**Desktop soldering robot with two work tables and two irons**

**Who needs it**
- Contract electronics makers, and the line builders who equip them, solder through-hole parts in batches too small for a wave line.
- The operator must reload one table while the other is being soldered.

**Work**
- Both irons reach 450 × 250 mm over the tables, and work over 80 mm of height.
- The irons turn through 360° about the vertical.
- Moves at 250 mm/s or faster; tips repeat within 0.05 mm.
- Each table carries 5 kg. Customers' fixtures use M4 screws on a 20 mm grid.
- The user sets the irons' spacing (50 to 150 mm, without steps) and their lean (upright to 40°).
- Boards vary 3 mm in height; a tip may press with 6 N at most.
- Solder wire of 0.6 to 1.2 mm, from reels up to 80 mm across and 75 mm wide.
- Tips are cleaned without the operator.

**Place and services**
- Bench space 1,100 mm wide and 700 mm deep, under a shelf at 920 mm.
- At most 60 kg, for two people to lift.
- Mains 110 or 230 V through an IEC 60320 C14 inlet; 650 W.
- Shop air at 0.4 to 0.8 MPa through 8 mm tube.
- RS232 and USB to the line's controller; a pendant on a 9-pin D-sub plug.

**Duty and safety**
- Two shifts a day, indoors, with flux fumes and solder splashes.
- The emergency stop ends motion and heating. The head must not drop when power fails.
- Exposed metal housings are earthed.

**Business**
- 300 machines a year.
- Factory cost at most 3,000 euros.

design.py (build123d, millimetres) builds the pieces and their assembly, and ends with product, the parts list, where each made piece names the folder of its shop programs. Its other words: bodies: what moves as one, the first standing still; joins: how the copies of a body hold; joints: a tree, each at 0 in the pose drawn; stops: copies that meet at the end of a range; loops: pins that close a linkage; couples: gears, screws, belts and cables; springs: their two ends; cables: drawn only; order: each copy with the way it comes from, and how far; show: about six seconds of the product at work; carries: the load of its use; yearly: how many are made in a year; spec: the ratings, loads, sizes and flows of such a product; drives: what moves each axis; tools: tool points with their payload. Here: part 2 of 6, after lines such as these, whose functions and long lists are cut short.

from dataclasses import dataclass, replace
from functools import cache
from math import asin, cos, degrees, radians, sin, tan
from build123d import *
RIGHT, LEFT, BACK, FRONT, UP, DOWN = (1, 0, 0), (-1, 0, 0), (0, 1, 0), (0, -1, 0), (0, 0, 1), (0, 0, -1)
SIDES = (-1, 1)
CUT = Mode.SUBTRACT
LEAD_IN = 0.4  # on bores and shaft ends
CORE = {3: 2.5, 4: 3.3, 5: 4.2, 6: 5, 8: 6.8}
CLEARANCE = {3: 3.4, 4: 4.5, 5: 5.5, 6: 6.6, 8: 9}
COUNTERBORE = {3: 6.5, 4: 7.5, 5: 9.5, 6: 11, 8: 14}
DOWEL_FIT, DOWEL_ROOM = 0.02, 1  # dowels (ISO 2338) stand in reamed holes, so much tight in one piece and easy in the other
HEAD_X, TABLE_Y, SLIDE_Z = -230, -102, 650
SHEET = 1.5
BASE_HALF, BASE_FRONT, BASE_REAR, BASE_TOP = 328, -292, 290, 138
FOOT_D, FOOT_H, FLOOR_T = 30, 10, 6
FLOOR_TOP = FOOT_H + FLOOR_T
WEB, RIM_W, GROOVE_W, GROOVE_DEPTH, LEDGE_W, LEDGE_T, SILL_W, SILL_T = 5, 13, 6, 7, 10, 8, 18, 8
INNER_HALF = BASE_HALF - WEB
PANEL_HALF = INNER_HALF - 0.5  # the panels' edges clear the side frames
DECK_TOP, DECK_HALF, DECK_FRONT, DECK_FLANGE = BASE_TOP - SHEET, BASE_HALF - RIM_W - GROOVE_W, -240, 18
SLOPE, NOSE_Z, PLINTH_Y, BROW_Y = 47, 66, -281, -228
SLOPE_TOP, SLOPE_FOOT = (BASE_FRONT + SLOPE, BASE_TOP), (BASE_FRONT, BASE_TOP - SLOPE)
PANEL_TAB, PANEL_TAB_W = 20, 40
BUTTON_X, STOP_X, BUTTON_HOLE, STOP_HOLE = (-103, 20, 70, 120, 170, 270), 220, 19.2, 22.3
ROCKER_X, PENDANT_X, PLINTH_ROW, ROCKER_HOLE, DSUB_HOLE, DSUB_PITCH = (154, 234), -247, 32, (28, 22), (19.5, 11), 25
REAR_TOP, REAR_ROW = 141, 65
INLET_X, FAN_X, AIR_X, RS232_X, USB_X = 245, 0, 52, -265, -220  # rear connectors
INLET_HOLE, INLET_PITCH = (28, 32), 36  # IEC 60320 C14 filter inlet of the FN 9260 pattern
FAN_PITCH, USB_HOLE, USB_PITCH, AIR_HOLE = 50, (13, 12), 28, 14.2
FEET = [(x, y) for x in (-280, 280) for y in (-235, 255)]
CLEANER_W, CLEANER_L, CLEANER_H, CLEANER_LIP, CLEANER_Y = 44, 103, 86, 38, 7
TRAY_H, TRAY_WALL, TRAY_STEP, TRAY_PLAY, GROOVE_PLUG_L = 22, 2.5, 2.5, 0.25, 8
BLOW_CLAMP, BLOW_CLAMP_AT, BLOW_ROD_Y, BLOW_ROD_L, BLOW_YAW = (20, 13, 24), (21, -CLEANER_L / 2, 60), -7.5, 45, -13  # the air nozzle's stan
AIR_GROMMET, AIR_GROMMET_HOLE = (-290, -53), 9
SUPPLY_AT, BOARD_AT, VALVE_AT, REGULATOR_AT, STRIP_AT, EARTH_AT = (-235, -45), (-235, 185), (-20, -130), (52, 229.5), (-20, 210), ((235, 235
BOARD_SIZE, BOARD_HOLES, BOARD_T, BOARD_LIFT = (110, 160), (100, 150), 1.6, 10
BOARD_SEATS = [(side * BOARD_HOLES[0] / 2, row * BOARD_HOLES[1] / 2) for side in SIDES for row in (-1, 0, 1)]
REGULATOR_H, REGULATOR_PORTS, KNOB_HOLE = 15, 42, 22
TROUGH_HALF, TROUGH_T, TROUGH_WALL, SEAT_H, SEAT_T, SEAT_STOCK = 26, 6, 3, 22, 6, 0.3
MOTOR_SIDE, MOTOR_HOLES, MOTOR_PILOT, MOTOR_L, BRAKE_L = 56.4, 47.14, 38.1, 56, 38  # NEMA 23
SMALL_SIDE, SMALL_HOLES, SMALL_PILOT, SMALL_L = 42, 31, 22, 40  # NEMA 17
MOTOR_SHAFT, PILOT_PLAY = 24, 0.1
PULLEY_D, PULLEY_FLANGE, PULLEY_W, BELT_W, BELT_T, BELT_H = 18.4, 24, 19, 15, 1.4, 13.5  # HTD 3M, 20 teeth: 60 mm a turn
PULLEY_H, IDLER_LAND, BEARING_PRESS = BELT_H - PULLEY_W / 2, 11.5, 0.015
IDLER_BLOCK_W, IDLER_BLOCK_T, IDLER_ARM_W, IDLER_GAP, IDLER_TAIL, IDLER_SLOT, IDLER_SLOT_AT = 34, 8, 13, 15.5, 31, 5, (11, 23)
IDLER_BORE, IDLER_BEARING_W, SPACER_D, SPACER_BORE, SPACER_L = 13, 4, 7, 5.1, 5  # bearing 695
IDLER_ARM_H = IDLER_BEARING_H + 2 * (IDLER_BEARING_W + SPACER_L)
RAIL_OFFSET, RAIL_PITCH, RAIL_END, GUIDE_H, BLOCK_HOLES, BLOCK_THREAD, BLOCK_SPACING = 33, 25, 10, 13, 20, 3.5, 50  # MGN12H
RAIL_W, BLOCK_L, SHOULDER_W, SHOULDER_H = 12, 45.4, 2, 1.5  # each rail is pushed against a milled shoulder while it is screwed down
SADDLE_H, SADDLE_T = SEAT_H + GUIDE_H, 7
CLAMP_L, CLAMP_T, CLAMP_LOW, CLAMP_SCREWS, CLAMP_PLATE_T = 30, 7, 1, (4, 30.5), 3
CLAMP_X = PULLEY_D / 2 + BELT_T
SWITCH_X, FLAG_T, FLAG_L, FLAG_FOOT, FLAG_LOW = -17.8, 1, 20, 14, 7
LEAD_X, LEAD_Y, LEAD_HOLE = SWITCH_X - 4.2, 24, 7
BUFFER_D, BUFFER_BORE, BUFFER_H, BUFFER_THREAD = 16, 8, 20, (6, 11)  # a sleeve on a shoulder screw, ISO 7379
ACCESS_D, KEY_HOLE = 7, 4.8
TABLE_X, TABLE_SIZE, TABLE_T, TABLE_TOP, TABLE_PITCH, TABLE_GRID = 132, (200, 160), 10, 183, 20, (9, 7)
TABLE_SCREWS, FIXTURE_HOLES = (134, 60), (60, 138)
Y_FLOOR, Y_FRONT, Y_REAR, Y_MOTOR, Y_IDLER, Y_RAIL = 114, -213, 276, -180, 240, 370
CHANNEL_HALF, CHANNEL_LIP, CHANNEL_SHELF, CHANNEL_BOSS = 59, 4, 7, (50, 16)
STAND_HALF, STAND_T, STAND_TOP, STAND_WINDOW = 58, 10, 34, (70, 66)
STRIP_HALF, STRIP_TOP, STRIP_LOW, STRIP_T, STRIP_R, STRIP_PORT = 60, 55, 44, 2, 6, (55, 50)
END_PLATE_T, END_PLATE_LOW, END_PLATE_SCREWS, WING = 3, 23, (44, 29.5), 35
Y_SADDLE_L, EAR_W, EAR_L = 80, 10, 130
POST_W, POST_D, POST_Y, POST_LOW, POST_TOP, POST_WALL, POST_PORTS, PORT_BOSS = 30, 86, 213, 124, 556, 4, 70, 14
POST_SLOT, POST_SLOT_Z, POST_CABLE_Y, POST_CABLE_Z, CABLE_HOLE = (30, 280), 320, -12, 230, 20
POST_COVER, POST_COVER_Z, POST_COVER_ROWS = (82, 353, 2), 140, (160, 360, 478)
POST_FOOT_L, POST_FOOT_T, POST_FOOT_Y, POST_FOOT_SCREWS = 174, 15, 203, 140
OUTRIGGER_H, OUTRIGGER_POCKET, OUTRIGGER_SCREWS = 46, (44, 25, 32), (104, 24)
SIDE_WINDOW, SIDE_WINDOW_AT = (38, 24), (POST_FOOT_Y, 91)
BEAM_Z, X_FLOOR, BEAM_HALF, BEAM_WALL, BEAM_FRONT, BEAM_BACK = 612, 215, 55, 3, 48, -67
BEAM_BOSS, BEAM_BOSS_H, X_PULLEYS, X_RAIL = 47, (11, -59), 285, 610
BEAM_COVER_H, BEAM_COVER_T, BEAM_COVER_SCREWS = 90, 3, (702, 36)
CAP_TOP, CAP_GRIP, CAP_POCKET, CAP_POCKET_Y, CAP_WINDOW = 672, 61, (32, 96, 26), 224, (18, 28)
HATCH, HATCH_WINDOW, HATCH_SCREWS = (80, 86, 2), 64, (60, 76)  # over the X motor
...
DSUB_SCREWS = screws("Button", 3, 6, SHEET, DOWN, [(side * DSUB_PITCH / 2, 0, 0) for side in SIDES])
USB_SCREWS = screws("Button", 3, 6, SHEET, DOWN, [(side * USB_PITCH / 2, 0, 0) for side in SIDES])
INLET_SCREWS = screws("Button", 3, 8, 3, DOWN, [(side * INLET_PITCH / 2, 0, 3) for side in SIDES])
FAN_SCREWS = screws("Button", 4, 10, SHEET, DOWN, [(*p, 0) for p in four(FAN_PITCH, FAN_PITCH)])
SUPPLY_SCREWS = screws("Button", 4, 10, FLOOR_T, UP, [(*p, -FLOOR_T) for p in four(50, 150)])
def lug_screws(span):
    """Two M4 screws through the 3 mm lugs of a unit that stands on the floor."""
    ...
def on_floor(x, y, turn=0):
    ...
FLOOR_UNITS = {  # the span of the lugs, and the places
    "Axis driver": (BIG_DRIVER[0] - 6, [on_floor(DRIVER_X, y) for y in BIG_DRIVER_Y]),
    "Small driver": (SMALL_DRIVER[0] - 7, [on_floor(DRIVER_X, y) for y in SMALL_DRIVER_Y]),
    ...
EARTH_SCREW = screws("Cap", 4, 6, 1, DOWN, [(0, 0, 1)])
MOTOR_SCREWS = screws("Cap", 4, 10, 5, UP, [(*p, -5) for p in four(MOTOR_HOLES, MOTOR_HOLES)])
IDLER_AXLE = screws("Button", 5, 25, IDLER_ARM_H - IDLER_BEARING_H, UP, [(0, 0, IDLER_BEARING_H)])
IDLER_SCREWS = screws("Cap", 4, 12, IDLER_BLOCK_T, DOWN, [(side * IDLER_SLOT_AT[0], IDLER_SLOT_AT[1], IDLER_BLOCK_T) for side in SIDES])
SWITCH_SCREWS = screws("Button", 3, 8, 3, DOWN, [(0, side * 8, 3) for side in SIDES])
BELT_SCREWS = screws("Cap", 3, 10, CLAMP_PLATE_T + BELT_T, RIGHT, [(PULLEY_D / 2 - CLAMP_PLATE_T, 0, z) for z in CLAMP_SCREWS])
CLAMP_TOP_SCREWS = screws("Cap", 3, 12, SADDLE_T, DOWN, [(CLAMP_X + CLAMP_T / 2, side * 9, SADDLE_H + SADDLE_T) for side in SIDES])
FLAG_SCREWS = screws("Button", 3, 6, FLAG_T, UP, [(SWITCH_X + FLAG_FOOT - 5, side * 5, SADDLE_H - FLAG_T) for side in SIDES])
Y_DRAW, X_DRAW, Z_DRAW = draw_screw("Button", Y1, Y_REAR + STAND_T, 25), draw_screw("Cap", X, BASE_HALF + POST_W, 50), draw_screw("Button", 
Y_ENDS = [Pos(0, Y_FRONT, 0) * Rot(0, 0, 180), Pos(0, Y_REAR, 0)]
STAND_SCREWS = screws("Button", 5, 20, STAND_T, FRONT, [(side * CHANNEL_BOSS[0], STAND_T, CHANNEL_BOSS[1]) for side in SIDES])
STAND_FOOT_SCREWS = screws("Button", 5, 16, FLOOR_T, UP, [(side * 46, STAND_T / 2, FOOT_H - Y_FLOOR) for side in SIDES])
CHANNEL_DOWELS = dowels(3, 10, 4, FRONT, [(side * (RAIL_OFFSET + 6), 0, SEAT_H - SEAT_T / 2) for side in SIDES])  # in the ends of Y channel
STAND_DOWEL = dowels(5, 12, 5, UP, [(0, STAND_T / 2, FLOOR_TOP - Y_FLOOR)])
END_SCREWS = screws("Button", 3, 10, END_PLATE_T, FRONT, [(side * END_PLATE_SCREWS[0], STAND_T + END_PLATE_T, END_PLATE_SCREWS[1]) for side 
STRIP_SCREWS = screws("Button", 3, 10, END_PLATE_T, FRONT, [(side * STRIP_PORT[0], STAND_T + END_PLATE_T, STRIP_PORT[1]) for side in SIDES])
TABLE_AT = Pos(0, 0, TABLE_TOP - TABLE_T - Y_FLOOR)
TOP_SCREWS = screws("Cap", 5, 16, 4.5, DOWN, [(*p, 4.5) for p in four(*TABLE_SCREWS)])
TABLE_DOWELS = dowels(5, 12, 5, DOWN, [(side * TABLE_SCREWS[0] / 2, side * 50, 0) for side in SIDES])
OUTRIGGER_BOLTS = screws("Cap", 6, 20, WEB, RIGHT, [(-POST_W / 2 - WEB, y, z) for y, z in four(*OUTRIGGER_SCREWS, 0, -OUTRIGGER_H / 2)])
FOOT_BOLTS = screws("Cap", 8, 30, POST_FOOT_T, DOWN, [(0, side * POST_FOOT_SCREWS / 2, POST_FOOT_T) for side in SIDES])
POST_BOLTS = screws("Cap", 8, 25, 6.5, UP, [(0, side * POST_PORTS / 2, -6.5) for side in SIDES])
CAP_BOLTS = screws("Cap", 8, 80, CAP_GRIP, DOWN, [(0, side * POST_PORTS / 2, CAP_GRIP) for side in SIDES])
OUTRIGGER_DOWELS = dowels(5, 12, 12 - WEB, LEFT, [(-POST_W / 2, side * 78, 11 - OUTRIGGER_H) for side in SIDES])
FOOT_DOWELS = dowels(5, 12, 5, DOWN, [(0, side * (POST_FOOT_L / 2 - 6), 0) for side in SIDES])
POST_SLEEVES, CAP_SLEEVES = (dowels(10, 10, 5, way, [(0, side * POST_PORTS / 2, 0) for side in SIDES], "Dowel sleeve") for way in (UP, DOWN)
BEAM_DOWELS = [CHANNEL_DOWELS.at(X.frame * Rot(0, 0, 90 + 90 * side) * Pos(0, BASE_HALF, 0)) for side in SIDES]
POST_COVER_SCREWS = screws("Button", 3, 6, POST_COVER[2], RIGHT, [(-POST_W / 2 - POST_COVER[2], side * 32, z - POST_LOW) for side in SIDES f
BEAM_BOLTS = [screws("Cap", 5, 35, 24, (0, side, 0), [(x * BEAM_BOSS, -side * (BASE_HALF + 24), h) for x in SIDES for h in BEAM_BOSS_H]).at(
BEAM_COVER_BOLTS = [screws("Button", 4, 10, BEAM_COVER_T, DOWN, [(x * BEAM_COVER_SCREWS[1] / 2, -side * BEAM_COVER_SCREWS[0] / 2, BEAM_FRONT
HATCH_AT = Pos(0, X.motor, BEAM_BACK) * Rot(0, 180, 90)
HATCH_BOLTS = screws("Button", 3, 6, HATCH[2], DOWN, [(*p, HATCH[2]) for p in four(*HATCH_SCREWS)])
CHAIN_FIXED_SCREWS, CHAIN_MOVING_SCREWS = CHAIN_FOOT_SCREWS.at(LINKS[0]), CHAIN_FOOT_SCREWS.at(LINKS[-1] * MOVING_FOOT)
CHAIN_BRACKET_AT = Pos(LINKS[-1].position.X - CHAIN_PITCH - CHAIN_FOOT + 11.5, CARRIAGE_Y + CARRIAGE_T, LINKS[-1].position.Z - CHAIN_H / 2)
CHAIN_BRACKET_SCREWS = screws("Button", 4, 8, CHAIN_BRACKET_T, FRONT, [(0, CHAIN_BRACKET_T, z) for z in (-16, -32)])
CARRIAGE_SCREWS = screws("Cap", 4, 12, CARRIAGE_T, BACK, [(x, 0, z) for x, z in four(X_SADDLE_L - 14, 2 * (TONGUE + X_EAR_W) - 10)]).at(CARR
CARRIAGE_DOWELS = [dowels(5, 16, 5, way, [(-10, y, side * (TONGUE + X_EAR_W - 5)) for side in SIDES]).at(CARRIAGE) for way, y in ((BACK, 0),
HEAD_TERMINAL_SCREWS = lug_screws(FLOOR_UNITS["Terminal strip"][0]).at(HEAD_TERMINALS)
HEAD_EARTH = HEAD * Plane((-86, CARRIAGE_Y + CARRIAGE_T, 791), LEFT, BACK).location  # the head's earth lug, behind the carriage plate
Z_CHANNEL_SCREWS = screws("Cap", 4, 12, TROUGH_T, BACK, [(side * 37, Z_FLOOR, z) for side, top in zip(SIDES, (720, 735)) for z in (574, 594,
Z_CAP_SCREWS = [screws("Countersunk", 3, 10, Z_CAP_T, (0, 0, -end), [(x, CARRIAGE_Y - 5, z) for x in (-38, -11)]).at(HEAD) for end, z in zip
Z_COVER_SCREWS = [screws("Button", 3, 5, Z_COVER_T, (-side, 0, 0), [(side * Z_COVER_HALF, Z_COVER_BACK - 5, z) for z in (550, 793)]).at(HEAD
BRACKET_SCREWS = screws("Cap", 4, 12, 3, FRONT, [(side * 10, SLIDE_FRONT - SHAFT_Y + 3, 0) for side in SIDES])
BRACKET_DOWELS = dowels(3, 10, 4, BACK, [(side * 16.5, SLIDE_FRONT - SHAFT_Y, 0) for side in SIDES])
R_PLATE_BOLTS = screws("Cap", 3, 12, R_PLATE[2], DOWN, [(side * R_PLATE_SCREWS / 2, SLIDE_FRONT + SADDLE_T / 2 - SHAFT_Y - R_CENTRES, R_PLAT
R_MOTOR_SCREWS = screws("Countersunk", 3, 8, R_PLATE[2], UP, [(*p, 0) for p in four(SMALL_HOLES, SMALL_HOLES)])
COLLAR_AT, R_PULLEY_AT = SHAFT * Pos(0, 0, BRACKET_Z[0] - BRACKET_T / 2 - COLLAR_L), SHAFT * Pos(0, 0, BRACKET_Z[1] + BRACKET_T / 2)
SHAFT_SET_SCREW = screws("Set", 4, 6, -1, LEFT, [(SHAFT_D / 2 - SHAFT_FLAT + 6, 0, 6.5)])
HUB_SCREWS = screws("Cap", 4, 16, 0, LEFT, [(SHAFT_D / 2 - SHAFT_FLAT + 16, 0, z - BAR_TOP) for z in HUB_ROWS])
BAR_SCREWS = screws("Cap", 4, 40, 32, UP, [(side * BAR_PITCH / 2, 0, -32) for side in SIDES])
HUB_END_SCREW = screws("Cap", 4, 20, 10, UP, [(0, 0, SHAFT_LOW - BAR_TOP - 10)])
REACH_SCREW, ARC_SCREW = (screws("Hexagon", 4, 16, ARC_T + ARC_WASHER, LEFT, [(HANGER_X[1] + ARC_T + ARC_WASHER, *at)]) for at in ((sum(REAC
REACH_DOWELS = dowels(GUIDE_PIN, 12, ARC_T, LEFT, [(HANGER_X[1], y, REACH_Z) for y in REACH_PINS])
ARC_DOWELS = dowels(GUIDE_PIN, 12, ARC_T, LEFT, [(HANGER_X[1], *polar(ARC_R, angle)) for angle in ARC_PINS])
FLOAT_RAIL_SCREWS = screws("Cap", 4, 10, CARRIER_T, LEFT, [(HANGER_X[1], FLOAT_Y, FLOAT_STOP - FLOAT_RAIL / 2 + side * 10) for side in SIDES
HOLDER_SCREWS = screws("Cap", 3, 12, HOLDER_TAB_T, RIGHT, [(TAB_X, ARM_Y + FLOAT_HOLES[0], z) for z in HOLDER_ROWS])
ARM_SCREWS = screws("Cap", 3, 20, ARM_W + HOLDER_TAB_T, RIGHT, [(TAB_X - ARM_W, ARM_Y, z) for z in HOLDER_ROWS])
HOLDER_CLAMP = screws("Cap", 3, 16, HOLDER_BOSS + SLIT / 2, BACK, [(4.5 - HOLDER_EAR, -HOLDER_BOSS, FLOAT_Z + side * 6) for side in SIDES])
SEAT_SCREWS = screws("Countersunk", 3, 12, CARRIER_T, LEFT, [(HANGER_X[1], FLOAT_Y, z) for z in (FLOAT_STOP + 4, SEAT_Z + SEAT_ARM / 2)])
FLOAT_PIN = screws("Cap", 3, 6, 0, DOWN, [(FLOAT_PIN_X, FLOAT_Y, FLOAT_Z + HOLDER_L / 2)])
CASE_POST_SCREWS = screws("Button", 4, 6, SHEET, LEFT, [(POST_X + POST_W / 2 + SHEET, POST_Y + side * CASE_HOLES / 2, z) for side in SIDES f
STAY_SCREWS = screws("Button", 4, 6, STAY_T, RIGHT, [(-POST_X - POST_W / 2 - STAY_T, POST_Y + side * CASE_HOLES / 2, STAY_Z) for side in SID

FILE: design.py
CASE_SUPPLY_SCREWS = screws("Button", 3, 5, SHEET, UP, [(*p, -SHEET) for p in four(33, 78)])
HEATER_BOARD_SCREWS = screws("Button", 3, 6, BOARD_T, UP, [(*p, 0) for p in four(*HEATER_BOARD_HOLES)])


# ======== Base ========
def rear_spot(x):
    return REAR * Pos(x, 0, 0)


@cache
def make_floor():
    with BuildPart() as floor:
        block((-INNER_HALF, INNER_HALF), (PLINTH_Y + 2 * SHEET, BASE_REAR), (FOOT_H, FLOOR_TOP))
        with BuildSketch(Plane.XY.offset(FOOT_H)):  # air inlet
            with Locations((0, -200)), GridLocations(14, 1, 9, 1):
                SlotOverall(70, 7, rotation=90)
        extrude(amount=FLOOR_T, mode=CUT)
        for row in (FLOOR_SCREWS, SUPPLY_SCREWS.at(on_floor(*SUPPLY_AT)), STAND_FOOT_SCREWS.at(*Y_ENDS).at(Y1.frame, Y2.frame)):
            clear(row)
        for row in (PLINTH_SCREWS, EARTH_SCREW.at(*EARTH_LUGS), *(lug_screws(span).at(*spots) for span, spots in FLOOR_UNITS.values())):
            tap(row, FLOOR_T)
        easy(STAND_DOWEL.at(*Y_ENDS).at(Y1.frame, Y2.frame), FLOOR_T)
        holes(UP, [(*p, FOOT_H) for p in FEET], 6, FLOOR_T)
        holes(UP, [(BOARD_AT[0] + x, BOARD_AT[1] + y, FOOT_H) for x, y in BOARD_SEATS], 3, FLOOR_T)
    return floor.part


def side_section(side):
    """The side frame's extrusion in (x, z): web, rim, groove, the deck's ledge and the floor's sill."""
    rim, groove, ledge = BASE_HALF - RIM_W, BASE_TOP - GROOVE_DEPTH, DECK_TOP - SHEET
    points = [(BASE_HALF, FOOT_H, 0.5), (BASE_HALF, BASE_TOP, 1), (rim, BASE_TOP, 0.5), (rim, groove), (DECK_HALF, groove), (DECK_HALF, ledge), (DECK_HALF - LEDGE_W, ledge), (DECK_HALF - LEDGE_W, ledge - LEDGE_T),
              (INNER_HALF, ledge - LEDGE_T, 1), (INNER_HALF, FLOOR_TOP + SILL_T, 1), (INNER_HALF - SILL_W, FLOOR_TOP + SILL_T), (INNER_HALF - SILL_W, FLOOR_TOP), (INNER_HALF, FLOOR_TOP), (INNER_HALF, FOOT_H)]
    return [(side * p[0], *p[1:]) for p in points]


@cache
def make_right_side():
    with BuildPart() as frame:
        prism("Y", side_section(1), BASE_FRONT, BASE_REAR)
        prism("X", [(BASE_FRONT, BASE_TOP), SLOPE_TOP, SLOPE_FOOT], 0, BASE_HALF, CUT)
        prism("X", [(BASE_FRONT - 5, NOSE_Z), (PLINTH_Y, NOSE_Z, 3.5), (PLINTH_Y, 0), (BASE_FRONT - 5, 0)], 0, BASE_HALF, CUT)
        block((0, INNER_HALF), (BASE_FRONT, BROW_Y), (NOSE_Z, BASE_TOP), CUT)
        block((0, INNER_HALF), (BASE_FRONT, PLINTH_Y + 2 * SHEET), (0, NOSE_Z), CUT)
        window("X", SIDE_WINDOW, SIDE_WINDOW_AT, INNER_HALF, BASE_HALF, 6)  # cables to the post
        clear(OUTRIGGER_BOLTS.at(OUTRIGGERS[1]))
        tight(OUTRIGGER_DOWELS.at(OUTRIGGERS[1]), WEB)
        clear(PANEL_SCREWS[1])
        tap(FLOOR_SCREWS, SILL_T)
        tap(REAR_SCREWS)
    return frame.part


@cache
def make_left_side():
    with BuildPart() as frame:
        add(mirror(make_right_side(), Plane.YZ, mode=Mode.PRIVATE))
        tap(CLEANER_SCREWS.at(CLEANER), BASE_TOP - DECK_TOP + SHEET + LEDGE_T)
    return frame.part


@cache
def make_deck():
    """A comb: three fingers lie beside and between the Y channels."""
    with BuildPart() as deck:
        prism("X", folded([(BASE_REAR, DECK_TOP - DECK_FLANGE), (BASE_REAR, DECK_TOP), (DECK_FRONT, DECK_TOP)], SHEET), -DECK_HALF, DECK_HALF)
        for side in SIDES:
            window("Z", (2 * CHANNEL_HALF + 1, 600), (side * TABLE_X, Y_FRONT - STAND_T - 0.5 + 300), 0, BASE_TOP, 0.5)
            block((side * (DECK_HALF - LEDGE_W - 2), side * BASE_HALF), (BASE_REAR - 3 * SHEET, BASE_REAR), (0, BASE_TOP), CUT)
            block((side * TABLE_X - CHANNEL_HALF - CHANNEL_SHELF - 2, side * TABLE_X + CHANNEL_HALF + CHANNEL_SHELF + 2), (BASE_REAR - 3 * SHEET, BASE_REAR), (0, BASE_TOP), CUT)
        holes(DOWN, [(*AIR_GROMMET, BASE_TOP)], AIR_GROMMET_HOLE, 2 * SHEET)
        clinch(DECK_SCREWS)
        sink([EARTH_STUDS["Deck"]], 4, -SHEET, 0)
    return deck.part


@cache
def make_front_panel():
    with BuildPart() as panel:
        prism("X", folded([(BROW_Y, BASE_TOP), SLOPE_TOP, SLOPE_FOOT, (BASE_FRONT, NOSE_Z), (PLINTH_Y - 0.5, NOSE_Z)], SHEET), -PANEL_HALF, PANEL_HALF)
        inward = -Plane(PANEL).z_dir
        for side in SIDES:
            tab(PANEL.position + Vector(side * INNER_HALF, 0, 0), (side, 0, 0), inward, PANEL_TAB_W, PANEL_TAB)
        brushed(panel)
        for row in PANEL_SCREWS:
            clinch(row)
        sink([PANEL * Pos(x, 0, 0) for x in BUTTON_X], BUTTON_HOLE, 0, SHEET)
        sink([PANEL * Pos(STOP_X, 0, 0)], STOP_HOLE, 0, SHEET)
        sink([EARTH_STUDS["Front panel"]], 4, -SHEET, 0)
    return panel.part


@cache
def make_plinth_panel():
    with BuildPart() as panel:
        prism("X", folded([(PLINTH_Y, NOSE_Z + 4), (PLINTH_Y, FOOT_H - SHEET), (PLINTH_Y + 24, FOOT_H - SHEET)], SHEET), -PANEL_HALF, PANEL_HALF)
        brushed(panel)
        for x, size in ((ROCKER_X[0], ROCKER_HOLE), (ROCKER_X[1], ROCKER_HOLE), (PENDANT_X, DSUB_HOLE)):
            window("Y", size, (x, PLINTH_ROW), PLINTH_Y, PLINTH_Y + SHEET, 0.5)
        clear(DSUB_SCREWS.at(PLINTH * Pos(PENDANT_X, 0, 0)))
        clear(PLINTH_SCREWS)
        sink([EARTH_STUDS["Plinth panel"]], 4, -SHEET, 0)
    return panel.part


@cache
def make_rear_panel():
    with BuildPart() as panel:
        window("Y", (2 * BASE_HALF, REAR_TOP - FOOT_H), (0, (REAR_TOP + FOOT_H) / 2), BASE_REAR, BASE_REAR + SHEET, 2, Mode.ADD)
        for x, size in ((INLET_X, INLET_HOLE), (RS232_X, DSUB_HOLE), (USB_X, USB_HOLE)):
            window("Y", size, (x, REAR_ROW), BASE_REAR, BASE_REAR + SHEET, 0.5)
        with BuildSketch(Plane(rear_spot(FAN_X))):
            for y, length in ((0, 56), (7, 54), (14, 48), (21, 34)):
                with Locations(*{(0, y), (0, -y)}):
                    SlotOverall(length, 4.5)
        extrude(amount=-SHEET, mode=CUT)
        sink([AIR_INLET], AIR_HOLE, 0, SHEET)
        holes(BACK, [(REGULATOR_AT[0], BASE_REAR, FLOOR_TOP + REGULATOR_H)], KNOB_HOLE, SHEET)
        sink([EARTH_STUDS["Rear panel"]], 4, -SHEET, 0)
        for row in (REAR_SCREWS, DECK_SCREWS, INLET_SCREWS.at(rear_spot(INLET_X) * Pos(0, 0, -INLET_SCREWS.grip)), FAN_SCREWS.at(rear_spot(FAN_X)), DSUB_SCREWS.at(rear_spot(RS232_X)), USB_SCREWS.at(rear_spot(USB_X))):
            clear(row)
    return panel.part


@cache
def make_tip_cleaner():
    """An open box. X and R bring either tip to its rim, where the nozzle blows the old solder against the rear wall and into the tray."""
    half = CLEANER_L / 2
    with BuildPart() as box:
        prism("Z", folded([(CLEANER_W, half), (0, half), (0, -half), (CLEANER_W, -half)], SHEET), 3 * SHEET, CLEANER_H)
        prism("Y", folded([(0, 4 * SHEET), (0, 0), (CLEANER_W, 0), (CLEANER_W, CLEANER_LIP)], SHEET), 3 * SHEET - half, half - 3 * SHEET)
        clear(CLEANER_SCREWS)
        clinch(BLOW_CLAMP_SCREWS.at(Pos(BLOW_CLAMP_AT)))
    return box.part


@cache
def make_dross_tray():
    # Fills the cleaner's bottom from wall to wall, and lifts out over the low side; its underside clears the screws' heads and the bends
    width, length = CLEANER_W - 2 * (SHEET + TRAY_PLAY), CLEANER_L - 2 * (SHEET + TRAY_PLAY)
    with BuildPart() as tray:
        window("Z", (width, length), (0, 0), 0, TRAY_H, 2, Mode.ADD)
        window("Z", (width - 2 * TRAY_WALL, length - 2 * TRAY_WALL), (0, 0), TRAY_STEP + 2, TRAY_H, 5.5)
        for side, step in zip(SIDES, (12, TRAY_STEP)):
            block((side * width / 2, side * (width / 2 - step)), (-length, length), (0, TRAY_STEP), CUT)
    return tray.part


@cache
def make_nozzle_clamp():
    """Holds the air nozzle's rod on the cleaner's front wall."""
    width, depth, height = BLOW_CLAMP
    with BuildPart() as clamp:
        window("Y", (width, height), (0, 0), -depth, 0, 2, Mode.ADD)
        holes(UP, [(0, BLOW_ROD_Y, -height / 2)], ROD_HOLE, height)
        clear(BLOW_CLAMP_SCREWS)
        tap(BLOW_THUMB, 8 + ROD_D / 2)
    return clamp.part


def rod(length):
    """Bright rod with an M4 end for a needle block."""
    with BuildPart() as part:
        turned([(0, -ROD_THREAD), (1.6, -ROD_THREAD), (2, 0.4 - ROD_THREAD), (2, -1.5), (1.5, -1.5), (1.5, 0), (ROD_D / 2, 0), (ROD_D / 2, length), (0, length)])
    return part.part


@cache
def make_nozzle_rod():
    return rod(BLOW_ROD_L)


def bare_board(size, seats):
    with BuildPart() as board:
        window("Z", size, (0, 0), 0, BOARD_T, 3, Mode.ADD)
        holes(UP, [(*p, 0) for p in seats], 3.2, BOARD_T)
    return board.part


@cache
def make_control_board():
    return bare_board(BOARD_SIZE, BOARD_SEATS)


# ======== Belt drive ========
def drive_holes(drive):
    """What every channel has: the motor's pilot, and threads for motor, idler, switch, rails and buffers."""
    holes(DOWN, [(0, drive.motor, drive.seat)], MOTOR_PILOT + PILOT_PLAY, drive.seat + TROUGH_T)
    wall = TROUGH_T + drive.seat if drive is Z else SEAT_T
    for row in (IDLER_SCREWS.at(Pos(0, drive.idler, 0)), SWITCH_SCREWS.at(Pos(SWITCH_X, drive.home, 0))):
        tap(row, TROUGH_T)
    tap(MOTOR_SCREWS.at(Pos(0, drive.motor, -TROUGH_T)), wall)
    tap(drive.rail_screws, wall)
    holes(DOWN, drive.buffers, BUFFER_THREAD[0], wall)
    boss(UP, drive.buffers, BUFFER_D + 1, SHOULDER_H, CUT)


def rail_seat(x, z, stock):
    """Part of a section: from a rail's seat over its shoulder, outward. stock: what the extrusion leaves to be milled."""
    edge = x + RAIL_W / 2
    return [(edge - stock, z + stock), (edge - stock, z + SHOULDER_H), (edge + SHOULDER_W, z + SHOULDER_H)]


def saddle_holes(drive, sunk=0):
    clear(drive.block_screws, sunk)
    clear(CLAMP_TOP_SCREWS)
    tap(FLAG_SCREWS, SADDLE_T)


@cache
def make_idler_block():
    """The idler hangs from its arm, low in the trough; two slotted feet hold it down."""
    half = IDLER_ARM_W / 2
    with BuildPart() as slider:
        window("Z", (IDLER_ARM_W, half + IDLER_TAIL), (0, (IDLER_TAIL - half) / 2), IDLER_BLOCK_T, IDLER_ARM_H + IDLER_BLOCK_T, 2, Mode.ADD)
        block((-half, half), (-half, IDLER_GAP), (0, IDLER_ARM_H), CUT)
        block((-IDLER_BLOCK_W / 2, IDLER_BLOCK_W / 2), (IDLER_GAP, IDLER_TAIL), (0, IDLER_BLOCK_T))
        with BuildSketch():
            with Locations(*[(side * IDLER_SLOT_AT[0], IDLER_SLOT_AT[1]) for side in SIDES]):
                SlotCenterToCenter(IDLER_SLOT, CLEARANCE[4], rotation=90)
        extrude(amount=IDLER_BLOCK_T, mode=CUT)
        tap(IDLER_AXLE, IDLER_BLOCK_T)
        holes(FRONT, [(0, IDLER_TAIL, BELT_H)], 4, IDLER_TAIL - IDLER_GAP)  # M4 for the draw screw
    return slider.part


@cache
def make_idler_spacer():
    with BuildPart() as spacer:
        boss(UP, [(0, 0, 0)], SPACER_D, SPACER_L)
        holes(UP, [(0, 0, 0)], SPACER_BORE, SPACER_L)
    return spacer.part


@cache
def make_belt_clamp():
    with BuildPart() as clamp:
        block((CLAMP_X, CLAMP_X + CLAMP_T), (-CLAMP_L / 2, CLAMP_L / 2), (CLAMP_LOW, SADDLE_H))
        tap(BELT_SCREWS, CLAMP_T)
        tap(CLAMP_TOP_SCREWS)
    return clamp.part


@cache
def make_home_flag():
    x = SWITCH_X - FLAG_T / 2
    with BuildPart() as flag:
        prism("Y", folded([(x + FLAG_FOOT, SADDLE_H), (x, SADDLE_H), (x, FLAG_LOW)], FLAG_T), -FLAG_L / 2, FLAG_L / 2)
        clear(FLAG_SCREWS)
    return flag.part


# ======== Y modules ========
def channel_section(stock=0):
    """A trough for the belt, a rail's seat and a shelf for the deck on each side."""
    (port, low), wall, under, shelf = CHANNEL_BOSS, TROUGH_HALF + TROUGH_WALL, SEAT_H - SEAT_T, DECK_TOP - SHEET - Y_FLOOR
    return mirrored([(TROUGH_HALF, 0), (TROUGH_HALF, SEAT_H + stock), *rail_seat(RAIL_OFFSET, SEAT_H, stock), (RAIL_OFFSET + RAIL_W / 2 + SHOULDER_W, SEAT_H - 1), (CHANNEL_HALF - 3, SEAT_H - 1), (CHANNEL_HALF - 3, SEAT_H + CHANNEL_LIP), (CHANNEL_HALF, SEAT_H + CHANNEL_LIP),
                     (CHANNEL_HALF, shelf), (CHANNEL_HALF + CHANNEL_SHELF, shelf), (CHANNEL_HALF + CHANNEL_SHELF, shelf - 3), (port + 5, shelf - 3), (port + 5, low - 5, 2), (port - 5, low - 5, 2), (port - 5, under), (wall, under, 1), (wall, -TROUGH_T)])


@cache
def make_y_channel():
    with BuildPart() as channel:
        prism("Y", channel_section(), Y_FRONT, Y_REAR)
        drive_holes(Y1)
        tap(STAND_SCREWS.at(*Y_ENDS))
        tight(CHANNEL_DOWELS.at(*Y_ENDS))
        holes(LEFT, [(-TROUGH_HALF, TABLE_Y, CLAMP_SCREWS[0])], KEY_HOLE, TROUGH_WALL)  # for the belt clamp's key
        holes(DOWN, [(LEAD_X, Y1.home - LEAD_Y, 0)], LEAD_HOLE, TROUGH_T)  # for the switch's lead
    return channel.part


@cache
def make_y_stand():
    # Carries one end of a Y channel
    low = FLOOR_TOP - Y_FLOOR
    with BuildPart() as stand:
        block((-STAND_HALF, STAND_HALF), (0, STAND_T), (low, STAND_TOP))
        window("Y", STAND_WINDOW, (0, low + 14 + STAND_WINDOW[1] / 2), 0, STAND_T, 8)
        clear(STAND_SCREWS)
        hole_and_slot(CHANNEL_DOWELS, STAND_T, CHANNEL_DOWELS.grip + DOWEL_ROOM)
        tight(STAND_DOWEL)
        holes(BACK, [(0, 0, BELT_H)], CLEARANCE[4], STAND_T)
        tap(END_SCREWS, STAND_T)
        tap(STAND_FOOT_SCREWS)
    return stand.part


def strip_section():
    port, low = STRIP_PORT
    return mirrored([(STRIP_HALF, STRIP_TOP, STRIP_R), (STRIP_HALF, STRIP_LOW), (STRIP_HALF - STRIP_T, STRIP_LOW), (STRIP_HALF - STRIP_T, low - 3.5), (port - 3.5, low - 3.5, 2), (port - 3.5, STRIP_TOP - STRIP_T, 1)])


@cache
def make_cover_strip():
    with BuildPart() as strip:
        prism("Y", strip_section(), Y_FRONT - STAND_T, Y_REAR + STAND_T)
        tap(STRIP_SCREWS.at(*Y_ENDS))
    return strip.part


def end_plate(left_edge):
    with BuildPart() as plate:
        prism("Y", [(STRIP_HALF, END_PLATE_LOW), (STRIP_HALF, STRIP_TOP, STRIP_R), *left_edge], STAND_T, STAND_T + END_PLATE_T)
        clear(END_SCREWS)
        clear(STRIP_SCREWS)
    return plate.part


@cache
def make_y_front_plate():
    return end_plate([(-STRIP_HALF, STRIP_TOP, STRIP_R), (-STRIP_HALF, END_PLATE_LOW)])


@cache
def make_y_rear_plate():
    return end_plate([(-STRIP_HALF - WING + 8, STRIP_TOP, STRIP_R), (-STRIP_HALF - WING - 12, END_PLATE_LOW + 4, 2), (-STRIP_HALF - WING - 12, END_PLATE_LOW)])


@cache
def make_y_saddle():
    """Passes under the cover strip; its ears rise on both sides to the table."""
    ear, top = TABLE_SCREWS[0] / 2, TABLE_AT.position.Z
    with BuildPart() as saddle:
        prism("Y", mirrored([(ear - EAR_W / 2, SADDLE_H + SADDLE_T), (ear - EAR_W / 2, top), (ear + EAR_W / 2, top), (ear + EAR_W / 2, SADDLE_H)]), -EAR_L / 2, EAR_L / 2)
        for end in SIDES:
            window("Z", (2 * ear - EAR_W, EAR_L), (0, end * (Y_SADDLE_L + EAR_L) / 2), SADDLE_H, top, 11)
        saddle_holes(Y1)
        tap(TOP_SCREWS.at(TABLE_AT))
        tight(TABLE_DOWELS.at(TABLE_AT))
    return saddle.part


@cache
def make_table():
    with BuildPart() as table:
        window("Z", TABLE_SIZE, (0, 0), 0, TABLE_T, 2, Mode.ADD)
        with Locations((0, 0, TABLE_T)):
            with GridLocations(TABLE_PITCH, TABLE_PITCH, *TABLE_GRID):
                Hole(4 / 2)  # M4 for fixtures
            with GridLocations(*FIXTURE_HOLES, 2, 2):
                CounterBoreHole(CLEARANCE[4] / 2, COUNTERBORE[4] / 2, 4.5)
        clear(TOP_SCREWS, TABLE_T)
        easy(TABLE_DOWELS)
    return table.part


# ======== Gantry ========
@cache
def make_outrigger():
    # Carries a post outside the side frame; the cables turn up in its pocket
    length, deep, high = OUTRIGGER_POCKET
    with BuildPart() as outrigger:
        block((-POST_W / 2, POST_W / 2), (-POST_FOOT_L / 2, POST_FOOT_L / 2), (-OUTRIGGER_H, 0))
        window("X", (length, 2 * high), (0, 0), -POST_W / 2, deep - POST_W / 2, 6)
        tap(OUTRIGGER_BOLTS)
        tap(FOOT_BOLTS)
        easy(OUTRIGGER_DOWELS)
        tight(FOOT_DOWELS)
    return outrigger.part


@cache
def make_post_foot():
    with BuildPart() as foot:
        window("Z", (POST_W, POST_FOOT_L), (0, 0), 0, POST_FOOT_T, 2, Mode.ADD)
        window("Z", (18, 34), (0, 4), 0, POST_FOOT_T, 6)
        clear(FOOT_BOLTS)
        clear(POST_BOLTS.at(POSTS[1]).within(POST_FEET[1]), POST_FOOT_T)
        easy(POST_SLEEVES.at(POSTS[1]).within(POST_FEET[1]), POST_BOLTS.grip)
        easy(FOOT_DOWELS)
    return foot.part

def post_section():
    """The outside, and the cable way between two screw ports."""
    x, y, port, reach = POST_W / 2 - POST_WALL, POST_D / 2 - POST_WALL, PORT_BOSS / 2, (POST_PORTS - PORT_BOSS) / 2
    a, b, c, d = four(POST_W, POST_D)
    return [(*p, 1.5) for p in (a, b, d, c)], mirrored([(port, reach, 4), (port, y, 1), (x, y, 1), (x, -y, 1), (port, -y, 1), (port, -reach, 4)])


@cache
def make_post():
    outside, inside = post_section()
    height = POST_TOP - POST_LOW
    with BuildPart() as post:
        prism("Z", outside, 0, height)
        prism("Z", inside, 0, height, CUT)
        holes(UP, [(0, side * POST_PORTS / 2, 0) for side in SIDES], CORE[8], height)
        window("X", POST_SLOT, (0, POST_SLOT_Z - POST_LOW), -POST_W / 2, 0, 8)
        holes(LEFT, [(POST_W / 2, POST_CABLE_Y, POST_CABLE_Z - POST_LOW)], CABLE_HOLE, POST_WALL)
        tap(POST_BOLTS)
        tap(CAP_BOLTS.at(Pos(0, 0, height)))
        tight(POST_SLEEVES)
        tight(CAP_SLEEVES.at(Pos(0, 0, height)))
        for row in (POST_COVER_SCREWS, CASE_POST_SCREWS.within(POSTS[1]), STAY_SCREWS.within(POSTS[0])):
            tap(row, POST_WALL)
    return post.part


@cache
def make_post_cover():
    width, height, t = POST_COVER
    with BuildPart() as cover:
        window("X", (width, height), (0, POST_COVER_Z - POST_LOW + height / 2), -POST_W / 2 - t, -POST_W / 2, 2, Mode.ADD)
        clear(POST_COVER_SCREWS)
    return cover.part


def beam_section(stock=0):
    """The outside, with the same trough and seats as a Y channel, and the closed box behind them."""
    inside, wall, under, back, port = BEAM_HALF - BEAM_WALL, TROUGH_HALF + TROUGH_WALL, SEAT_H - SEAT_T, BEAM_BACK + BEAM_WALL, BEAM_BOSS - 5
    outside = mirrored([(TROUGH_HALF, 0), (TROUGH_HALF, SEAT_H + stock), *rail_seat(RAIL_OFFSET, SEAT_H, stock), (RAIL_OFFSET + RAIL_W / 2 + SHOULDER_W, SEAT_H - 1), (inside, SEAT_H - 1), (inside, BEAM_FRONT), (BEAM_HALF, BEAM_FRONT), (BEAM_HALF, BEAM_BACK, 3)])
    return outside, mirrored([(wall, -TROUGH_T), (wall, under, 1), (port, under, 1), (port, BEAM_BOSS_H[0] - 5, 3), (inside, BEAM_BOSS_H[0] - 5, 1), (inside, BEAM_BOSS_H[1] + 5, 1), (port, BEAM_BOSS_H[1] + 5, 3), (port, back, 1)])


@cache
def make_beam():
    outside, inside = beam_section()
    with BuildPart() as beam:
        prism("Y", outside, -BASE_HALF, BASE_HALF)
        prism("Y", inside, -BASE_HALF, BASE_HALF, CUT)
        drive_holes(X)
        window("Z", (HATCH_WINDOW, HATCH_WINDOW), (0, X.motor), BEAM_BACK, BEAM_BACK + BEAM_WALL, 6)
        tap(HATCH_BOLTS.at(HATCH_AT), BEAM_WALL)
        for bolts, pins in zip(BEAM_BOLTS, BEAM_DOWELS):
            tap(bolts.within(X.frame))
            tight(pins.within(X.frame))
        tap(CHAIN_FIXED_SCREWS.within(X.frame), BEAM_WALL)
        window("X", CHAIN_ENTRY_SIZE, (-CHAIN_ENTRY[0], X_FLOOR - CHAIN_ENTRY[1]), BEAM_BOSS - 6, BEAM_HALF, 6)
        holes(DOWN, [(LEAD_X, X.home - LEAD_Y, 0)], LEAD_HOLE, TROUGH_T)  # for the switch's lead
        holes(RIGHT, [(-BEAM_HALF, X.saddle, z) for z in CLAMP_SCREWS], ACCESS_D, BEAM_HALF - TROUGH_HALF)  # for the belt clamp's key
    return beam.part


@cache
def make_motor_hatch():
    with BuildPart() as hatch:
        window("Z", HATCH[:2], (0, 0), 0, HATCH[2], 4, Mode.ADD)
        clear(HATCH_BOLTS)
    return hatch.part


@cache
def make_right_cap():
    width, height, deep = CAP_POCKET
    with BuildPart() as cap:
        block((-POST_W / 2, POST_W / 2), (X_FLOOR - BEAM_FRONT - POST_Y, X_FLOOR - BEAM_BACK - POST_Y), (0, CAP_TOP - POST_TOP))
        window("X", (width, height), (CAP_POCKET_Y - POST_Y, BEAM_Z - POST_TOP), -POST_W / 2, deep - POST_W / 2, 6)  # cable way
        window("Z", CAP_WINDOW, (0, CAP_POCKET_Y - POST_Y), 0, BEAM_Z - POST_TOP - height / 2 + 6, 4)
        clear(CAP_BOLTS, CAP_TOP - POST_TOP)
        clear(BEAM_BOLTS[1].within(CAPS[1]), POST_W)
        easy(CAP_SLEEVES)
        easy(BEAM_DOWELS[1].within(CAPS[1]))
        tap(BEAM_COVER_BOLTS[1].within(CAPS[1]))
    return cap.part


@cache
def make_left_cap():
    with BuildPart() as cap:
        add(mirror(make_right_cap(), Plane.YZ, mode=Mode.PRIVATE))
        clear(X_DRAW.at(X.frame).within(CAPS[0]))
    return cap.part


@cache
def make_beam_cover():
    with BuildPart() as cover:
        window("Z", (BEAM_COVER_H, 2 * (BASE_HALF + POST_W)), (0, 0), BEAM_FRONT, BEAM_FRONT + BEAM_COVER_T, 1, Mode.ADD)
        for row in BEAM_COVER_BOLTS:
            clear(row.within(X.frame))
    return cover.part


@cache
def make_x_saddle():
    """Runs behind the beam's cover; two tongues reach through the slots to the ears."""
    ear, under = TONGUE + X_EAR_W, X_EAR_H - X_EAR_T
    with BuildPart() as saddle:
        prism("Y", mirrored([(TONGUE, SADDLE_H + SADDLE_T), (TONGUE, X_EAR_H), (ear, X_EAR_H), (ear, under), (TONGUE + TONGUE_T, under), (TONGUE + TONGUE_T, SADDLE_H)]), -X_SADDLE_L / 2, X_SADDLE_L / 2)
        saddle_holes(X)
        tap(CARRIAGE_SCREWS.within(X.saddle_frame), X_EAR_T)
        hole_and_slot(CARRIAGE_DOWELS[1].within(X.saddle_frame), X_EAR_T)
    return saddle.part


@cache
def make_chain_bracket():
    # Takes the drag chain's moving end
    reach = CHAIN_Y + CHAIN_W / 2 - CARRIAGE_Y - CARRIAGE_T
    with BuildPart() as bracket:
        prism("X", folded([(reach, 0), (0, 0), (0, -CHAIN_BRACKET_DROP)], CHAIN_BRACKET_T), -CHAIN_BRACKET_W / 2, CHAIN_BRACKET_W / 2)
        clear(CHAIN_BRACKET_SCREWS)
        tap(CHAIN_MOVING_SCREWS.within(CHAIN_BRACKET_AT), CHAIN_BRACKET_T)
    return bracket.part


# ======== Head ========
@cache
def make_carriage_plate():
    """Carries the Z unit in its middle and a feeder on four pillars at each side."""
    (tab_half, tab_low), low, top, notch = CARRIAGE_TAB, CARRIAGE_LOW - BEAM_Z, CARRIAGE_TOP - BEAM_Z, MOTOR_SIDE + 4
    with BuildPart() as plate:
        prism("Y", mirrored([(tab_half, tab_low - BEAM_Z, 3), (tab_half, low, 3), (CARRIAGE_HALF, low, 3), (CARRIAGE_HALF, top, 3)]), 0, CARRIAGE_T)
        window("Y", (notch, 2 * notch), (Z_BELT_X, Z_MOTOR_Z - BEAM_Z + notch / 2), 0, CARRIAGE_T, 3)
        for side in SIDES:
            window("Y", CARRIAGE_WINDOW, (side * CARRIAGE_WINDOW_AT[0], CARRIAGE_WINDOW_AT[1] - BEAM_Z), 0, CARRIAGE_T, 10)
        clear(CARRIAGE_SCREWS.within(CARRIAGE))
        tight(CARRIAGE_DOWELS[0].within(CARRIAGE), CARRIAGE_T)
        sink([CARRIAGE.inverse() * at for at in IRON_SOCKETS], IRON_SOCKET_HOLE, 0, CARRIAGE_T)
        for row in (Z_CHANNEL_SCREWS, HEAD_TERMINAL_SCREWS, CHAIN_BRACKET_SCREWS.at(CHAIN_BRACKET_AT), EARTH_SCREW.at(HEAD_EARTH)):
            tap(row.within(CARRIAGE), CARRIAGE_T)
        holes(BACK, [(side * x, 0, z - BEAM_Z) for side in SIDES for x in PILLAR_X for z in PILLAR_Z], 4, CARRIAGE_T)
        x, y, _ = Z.buffers[0]
        holes(BACK, [(Z_BELT_X - x, 0, SLIDE_Z - y - BEAM_Z)], CLEARANCE[8], CARRIAGE_T)  # for the tip of a buffer's screw
    return plate.part


def z_section(stock=0):
    """The Z channel: the rail's seat on the left, the belt's trough on the right, and two walls."""
    left, right, step, high = Z_BELT_X + Z_HALF, Z_BELT_X - Z_HALF, Z_BELT_X - Z_STEP_X, Z_FLOOR - Z_WALL_Y
    pad = Z.rails[0] + RAIL_W / 2 + SHOULDER_W
    return [(right, -TROUGH_T), (right, high), (right + TROUGH_WALL, high), (right + TROUGH_WALL, 0), (step, 0), (step, Z_SEAT_H + stock), *rail_seat(Z.rails[0], Z_SEAT_H, stock), (pad, Z_SEAT_H - 0.5),
            (left - TROUGH_WALL, Z_SEAT_H - 0.5), (left - TROUGH_WALL, high), (left, high), (left, -TROUGH_T)]


Z_ENDS = (SLIDE_Z - Z_TOP + Z_CAP_T, SLIDE_Z - Z_LOW - Z_CAP_T)


@cache
def make_z_channel():
    with BuildPart() as channel:
        prism("Y", z_section(), *Z_ENDS)
        drive_holes(Z)
        clear(Z_CHANNEL_SCREWS.within(Z.frame), Z_SEAT_H)
        hole_and_slot(CARRIAGE_DOWELS[0].within(Z.frame), TROUGH_T + Z_SEAT_H)
        for row in Z_CAP_SCREWS:
            tap(row.within(Z.frame))
        for row in Z_COVER_SCREWS:
            tap(row.within(Z.frame), TROUGH_WALL)
        holes(DOWN, [(Z_BELT_X - Z_CABLE_AT[0], SLIDE_Z - Z_CABLE_AT[1], Z_SEAT_H)], Z_CABLE_HOLE, Z_SEAT_H + TROUGH_T)
        holes(RIGHT, [(Z_BELT_X - Z_HALF, 0, z) for z in CLAMP_SCREWS], ACCESS_D, TROUGH_WALL)  # for the belt clamp's key
    return channel.part


@cache
def make_z_cover():
    half = Z_COVER_HALF
    with BuildPart() as cover:
        prism("Z", folded([(-half, Z_COVER_BACK), (-half, Z_COVER_FRONT), (half, Z_COVER_FRONT), (half, Z_COVER_BACK)], Z_COVER_T, Z_COVER_R), Z_LOW, Z_TOP)
        window("X", Z_COVER_SLOT, Z_COVER_SLOT_AT, -half, half, 1.5)  # vents beside the R motor
        brushed(cover, Z_COVER_T)
        for row in Z_COVER_SCREWS:
            clear(row.within(HEAD))
    return cover.part


def z_cap(low, row):
    half, front = Z_HALF - 0.2, Z_COVER_FRONT + Z_COVER_T + 0.2
    prism("Z", mirrored([(half, front, Z_COVER_R), (half, CARRIAGE_Y, 1)]), low, low + Z_CAP_T)
    clear(row.within(HEAD))


@cache
def make_z_top_cap():
    with BuildPart() as cap:
        z_cap(Z_TOP - Z_CAP_T, Z_CAP_SCREWS[1])
    return cap.part


@cache
def make_z_bottom_cap():
    with BuildPart() as cap:
        z_cap(Z_LOW, Z_CAP_SCREWS[0])
        holes(UP, [(0, SHAFT_Y, Z_LOW)], SHAFT_D + 3, Z_CAP_T)
        clear(Z_DRAW.at(Z.frame).within(HEAD))
    return cap.part


@cache
def make_z_slide():
    # Thick over the guide blocks, thin over the belt
    left, right, step, front = Z_BELT_X - SLIDE_X[0], Z_BELT_X - SLIDE_X[1], Z_BELT_X - Z_STEP_X, SADDLE_H + SADDLE_T
    with BuildPart() as slide:
        prism("Y", [(right, front), (left, front), (left, Z_SEAT_H + GUIDE_H), (step, Z_SEAT_H + GUIDE_H), (step, SADDLE_H), (right, SADDLE_H)], -SLIDE_L / 2, SLIDE_L / 2)
        saddle_holes(Z, front)
        clear(BRACKET_SCREWS.at(*BRACKETS).within(Z.frame), front)
        tight(BRACKET_DOWELS.at(*BRACKETS).within(Z.frame), SADDLE_T + DOWEL_ROOM)
        tap(R_PLATE_BOLTS.at(R_PLATE_AT).within(Z.frame))
    return slide.part


@cache
def make_bearing_bracket():
    # Holds one of the tool shaft's bearings
    top, seat, lead = BRACKET_T / 2, (R_BEARING_D - BEARING_PRESS) / 2, R_BEARING_LEAD
    with BuildPart() as bracket:
        boss(UP, [(0, 0, -top)], BRACKET_W, BRACKET_T)
        block((-BRACKET_W / 2, BRACKET_W / 2), (0, SLIDE_FRONT - SHAFT_Y), (-top, top))
        turned([(0, top), (seat + lead, top), (seat, top - lead), (seat, top - R_BEARING_W), (R_BEARING_LAND / 2, top - R_BEARING_W), (R_BEARING_LAND / 2, -top), (0, -top)], CUT)
        holes(UP, [(0, INDEX_R, -top)], 5, BRACKET_T)  # M5 x 0.5 for the R home sensor
        tap(BRACKET_SCREWS)
        easy(BRACKET_DOWELS)
    return bracket.part


SHAFT_FLATS = [(SHAFT_LOW, HUB_TOP - 1), *[(z - 4, z + 4) for z in (seat.position.Z for seat in SHAFT_SET_SCREW.at(COLLAR_AT, R_PULLEY_AT).seats)]]
SLEEVE_Z = (BRACKET_Z[0] - BRACKET_T / 2 + R_BEARING_W, BRACKET_Z[1] + BRACKET_T / 2 - R_BEARING_W)


@cache
def make_tool_shaft():
    with BuildPart() as shaft:
        boss(UP, [(0, 0, 0)], SHAFT_D, SHAFT_TOP - SHAFT_LOW)
        chamfer(shaft.edges().filter_by(GeomType.CIRCLE), LEAD_IN)
        for low, high in SHAFT_FLATS:
            block((SHAFT_D / 2 - SHAFT_FLAT, SHAFT_D), (-SHAFT_D, SHAFT_D), (low - SHAFT_LOW, high - SHAFT_LOW), CUT)
        tap(HUB_END_SCREW.at(Pos(0, 0, BAR_TOP - SHAFT_LOW)))
    return shaft.part


@cache
def make_bearing_sleeve():
    # Stands between the inner rings of the shaft's bearings
    with BuildPart() as sleeve:
        boss(UP, [(0, 0, 0)], SLEEVE_D, SLEEVE_Z[1] - SLEEVE_Z[0])
        holes(UP, [(0, 0, 0)], SLEEVE_BORE, SLEEVE_Z[1] - SLEEVE_Z[0])
    return sleeve.part


@cache
def make_index_collar():
    # Preloads the shaft's bearings. Its half disc lies under the sensor from R = 0 to 180 and leaves it free from -180 to 0, so the controller knows
    # from anywhere which way home is; within 10 degrees of the range's ends it takes the side that it stored last
    disc, t = COLLAR_DISC
    with BuildPart() as collar:
        with BuildSketch() as flag:
            Circle(disc / 2)
            Rectangle(disc, disc, align=(Align.MAX, Align.CENTER), mode=CUT)
            Circle(COLLAR_D / 2)
            fillet(flag.vertices().filter_by_position(Axis.X, -0.1, 0.1).sort_by_distance((0, 0, 0))[:2], 3)
        extrude(amount=t)
        turned([(0, 0), (COLLAR_D / 2, 0), (COLLAR_D / 2, COLLAR_L - COLLAR_STEP), (COLLAR_BOSS / 2, COLLAR_L - COLLAR_STEP), (COLLAR_BOSS / 2, COLLAR_L), (0, COLLAR_L)])
        holes(UP, [(0, 0, 0)], SHAFT_D, COLLAR_L)
        lead_in(DOWN, (0, 0, COLLAR_L), SHAFT_D)
        tap(SHAFT_SET_SCREW, COLLAR_D / 2)
    return collar.part


@cache
def make_r_motor_plate():
    # Slides on two slots to tighten the R belt
    width, depth, t = R_PLATE
    with BuildPart() as plate:
        window("Z", (width, depth), (0, 0), 0, t, 3, Mode.ADD)
        holes(UP, [(0, 0, 0)], SMALL_PILOT + 3 * PILOT_PLAY, t)
        with BuildSketch():
            with Locations(*[(seat.position.X, seat.position.Y) for seat in R_PLATE_BOLTS.seats]):
                SlotCenterToCenter(3, CLEARANCE[3], rotation=90)
        extrude(amount=t, mode=CUT)
        clear(R_MOTOR_SCREWS)
    return plate.part


# ======== Tool ========
@cache
def make_hub():
    """Hangs on a screw in the shaft's end; two more bear on the shaft's flat, and its fork keeps the crossbar square."""
    step, top, bore, lead = SHAFT_LOW - BAR_TOP, HUB_TOP - BAR_TOP, SHAFT_D / 2, HUB_LEAD
    with BuildPart() as hub:
        turned([(0, -HUB_FORK), (HUB_D / 2, -HUB_FORK), (HUB_D / 2, top), (bore + lead, top), (bore, top - lead), (bore, step), (0, step)])
        block((-HUB_D, HUB_D), [side * (BAR_T + GUIDE_PLAY) / 2 for side in SIDES], (-HUB_FORK, 0), CUT)
        clear(HUB_END_SCREW, step)
        tap(HUB_SCREWS, 18)
        tap(BAR_SCREWS)
    return hub.part


@cache
def make_crossbar():
    width, depth = BAR_GROOVE
    with BuildPart() as bar:
        block((-BAR_L / 2, BAR_L / 2), (-BAR_T / 2, BAR_T / 2), (BAR_LOW - BAR_ROW, BAR_TOP - BAR_ROW))
        for z in BAR_GROOVES:
            block((-BAR_L / 2, BAR_L / 2), (-BAR_T / 2, depth - BAR_T / 2), (z - BAR_ROW - width / 2, z - BAR_ROW + width / 2), CUT)
        holes(BACK, [((k - (BAR_HOLES - 1) / 2) * BAR_PITCH, -BAR_T / 2, 0) for k in range(BAR_HOLES)], 4, BAR_T)
        clear(BAR_SCREWS.at(HUB).within(CROSSBAR), BAR_TOP - BAR_LOW)
    return bar.part


@cache
def make_hanger():
    """Its tongue runs in the crossbar's upper groove, and its slot is as long as the holes' pitch, so that every spacing can be set. Two dowels in its foot guide the arc plate."""
    face, low, groove, tongue = HANGER_FRONT + HANGER_T, REACH_Z - ARC_W / 2, BAR_GROOVES[1] - TIP_Z, (BAR_GROOVE[0] - GUIDE_PLAY) / 2
    with BuildPart() as hanger:
        block(HANGER_X, (HANGER_FRONT, face), (low, HANGER_TOP))
        block(HANGER_X, (HANGER_FRONT, HANGER_FRONT + HANGER_FOOT), (low, low + ARC_W))
        block(HANGER_X, (face, face + HANGER_TONGUE), (groove - tongue, groove + tongue))
        with BuildSketch(Plane.XZ.offset(-face)):
            with Locations((SPACING_TRAVEL / 2, BAR_ROW - TIP_Z)):
                SlotOverall(SPACING_TRAVEL + 4, CLEARANCE[4])
        extrude(amount=HANGER_T, mode=CUT)
        tight(REACH_DOWELS)
        tap(REACH_SCREW)
    return hanger.part


def arc_slot(start, end, width, mode=Mode.ADD):
    """A slot about the tip, between two angles from the upright."""
    with BuildLine(mode=Mode.PRIVATE) as path:
        CenterArc((0, 0), ARC_R, 90 - end, end - start)
    with BuildSketch(mode=Mode.PRIVATE) as slot:
        SlotArc(path.edges()[0], width)
    add(slot.sketch, mode=mode)


@cache
def make_arc_plate():
    """Its curved slot is centred on the tip, so the iron tilts without leaving its point; its straight slot sets the reach. Each runs on two dowels."""
    half, slot, (front, rear) = ARC_W / 2, GUIDE_PIN + GUIDE_PLAY, (REACH_PINS[0] - REACH_TRAVEL, REACH_PINS[1])
    start, end = ARC_SLOT[0] - 4, ARC_SLOT[1] + 4
    with BuildPart() as plate:
        with BuildSketch(Plane.YZ.offset(HANGER_X[1])):
            add(outline(Plane.XY, [(0, 0), (*polar(ARC_R + half + 3, start), 6), (front - half, REACH_Z + half, 10), (rear + half, REACH_Z + half, 6), (rear + half, REACH_Z - half, 6), polar(ARC_R - half, end)]))
            Circle(ARC_R - half, mode=CUT)
            arc_slot(*ARC_SLOT, slot, CUT)
            with Locations(((front + rear) / 2, REACH_Z)):
                SlotCenterToCenter(rear - front, slot, mode=CUT)
        extrude(amount=ARC_T)
    return plate.part


@cache
def make_iron_carrier():
    """Rides in the arc plate's curved slot, and carries the float's rail."""
    width, low = CARRIER_LEG
    with BuildPart() as carrier:
        with BuildSketch(Plane.YZ.offset(CARRIER_X)):
            arc_slot(*ARC_PINS, CARRIER_HEAD)
            with Locations((FLOAT_Y, low)):
                RectangleRounded(width, ARC_R - CARRIER_HEAD / 2 + 2 - low, 1, align=(Align.CENTER, Align.MIN))
        extrude(amount=CARRIER_T)
        tight(ARC_DOWELS, CARRIER_T)
        tap(ARC_SCREW, CARRIER_T)
        clear(FLOAT_RAIL_SCREWS)
        clear(SEAT_SCREWS)
    return carrier.part


@cache
def make_iron_holder():
    """Two screws draw it shut on the iron's sleeve."""
    low, top, back = FLOAT_Z - HOLDER_L / 2, FLOAT_Z + HOLDER_L / 2, FLOAT_Y + 11
    with BuildPart() as holder:
        prism("Z", [(-HOLDER_EAR, -HOLDER_BOSS, 1), (HOLDER_BOSS, -HOLDER_BOSS, 4), (HOLDER_BOSS, HOLDER_BOSS, 1), (FLOAT_X, HOLDER_BOSS, 3.5), (FLOAT_X, back, 1), (TAB_X, back, 1), (TAB_X, HOLDER_BOSS, 3.5), (-HOLDER_EAR, HOLDER_BOSS, 1)], low, top)
        holes(UP, [(0, 0, low)], IRON_SLEEVE_D, HOLDER_L)
        lead_in(DOWN, (0, 0, top), IRON_SLEEVE_D)
        block((-HOLDER_EAR, 0), (-SLIT / 2, SLIT / 2), (low, top), CUT)
        clear(HOLDER_SCREWS)
        sink(ARM_SCREWS.seats, CLEARANCE[3], ARM_W, ARM_SCREWS.grip)
        clear(HOLDER_CLAMP)
        tap(HOLDER_CLAMP, HOLDER_BOSS)
        tap(FLOAT_PIN)
    return holder.part


@cache
def make_iron_sleeve():
    # Slit, of phenolic laminate: it keeps the iron's heat out of holder, float and needle arm
    (flange, t), outer, bore = IRON_SLEEVE_FLANGE, IRON_SLEEVE_D / 2, IRON_COLLAR / 2
    with BuildPart() as sleeve:
        turned([(bore, 0), (outer, 0), (outer, HOLDER_L), (flange / 2, HOLDER_L), (flange / 2, HOLDER_L + t), (bore, HOLDER_L + t)])
        lead_in(DOWN, (0, 0, HOLDER_L + t), IRON_COLLAR)
        block((-flange, 0), (-IRON_SLEEVE_SLIT / 2, IRON_SLEEVE_SLIT / 2), (0, HOLDER_L + t), CUT)
    return sleeve.part
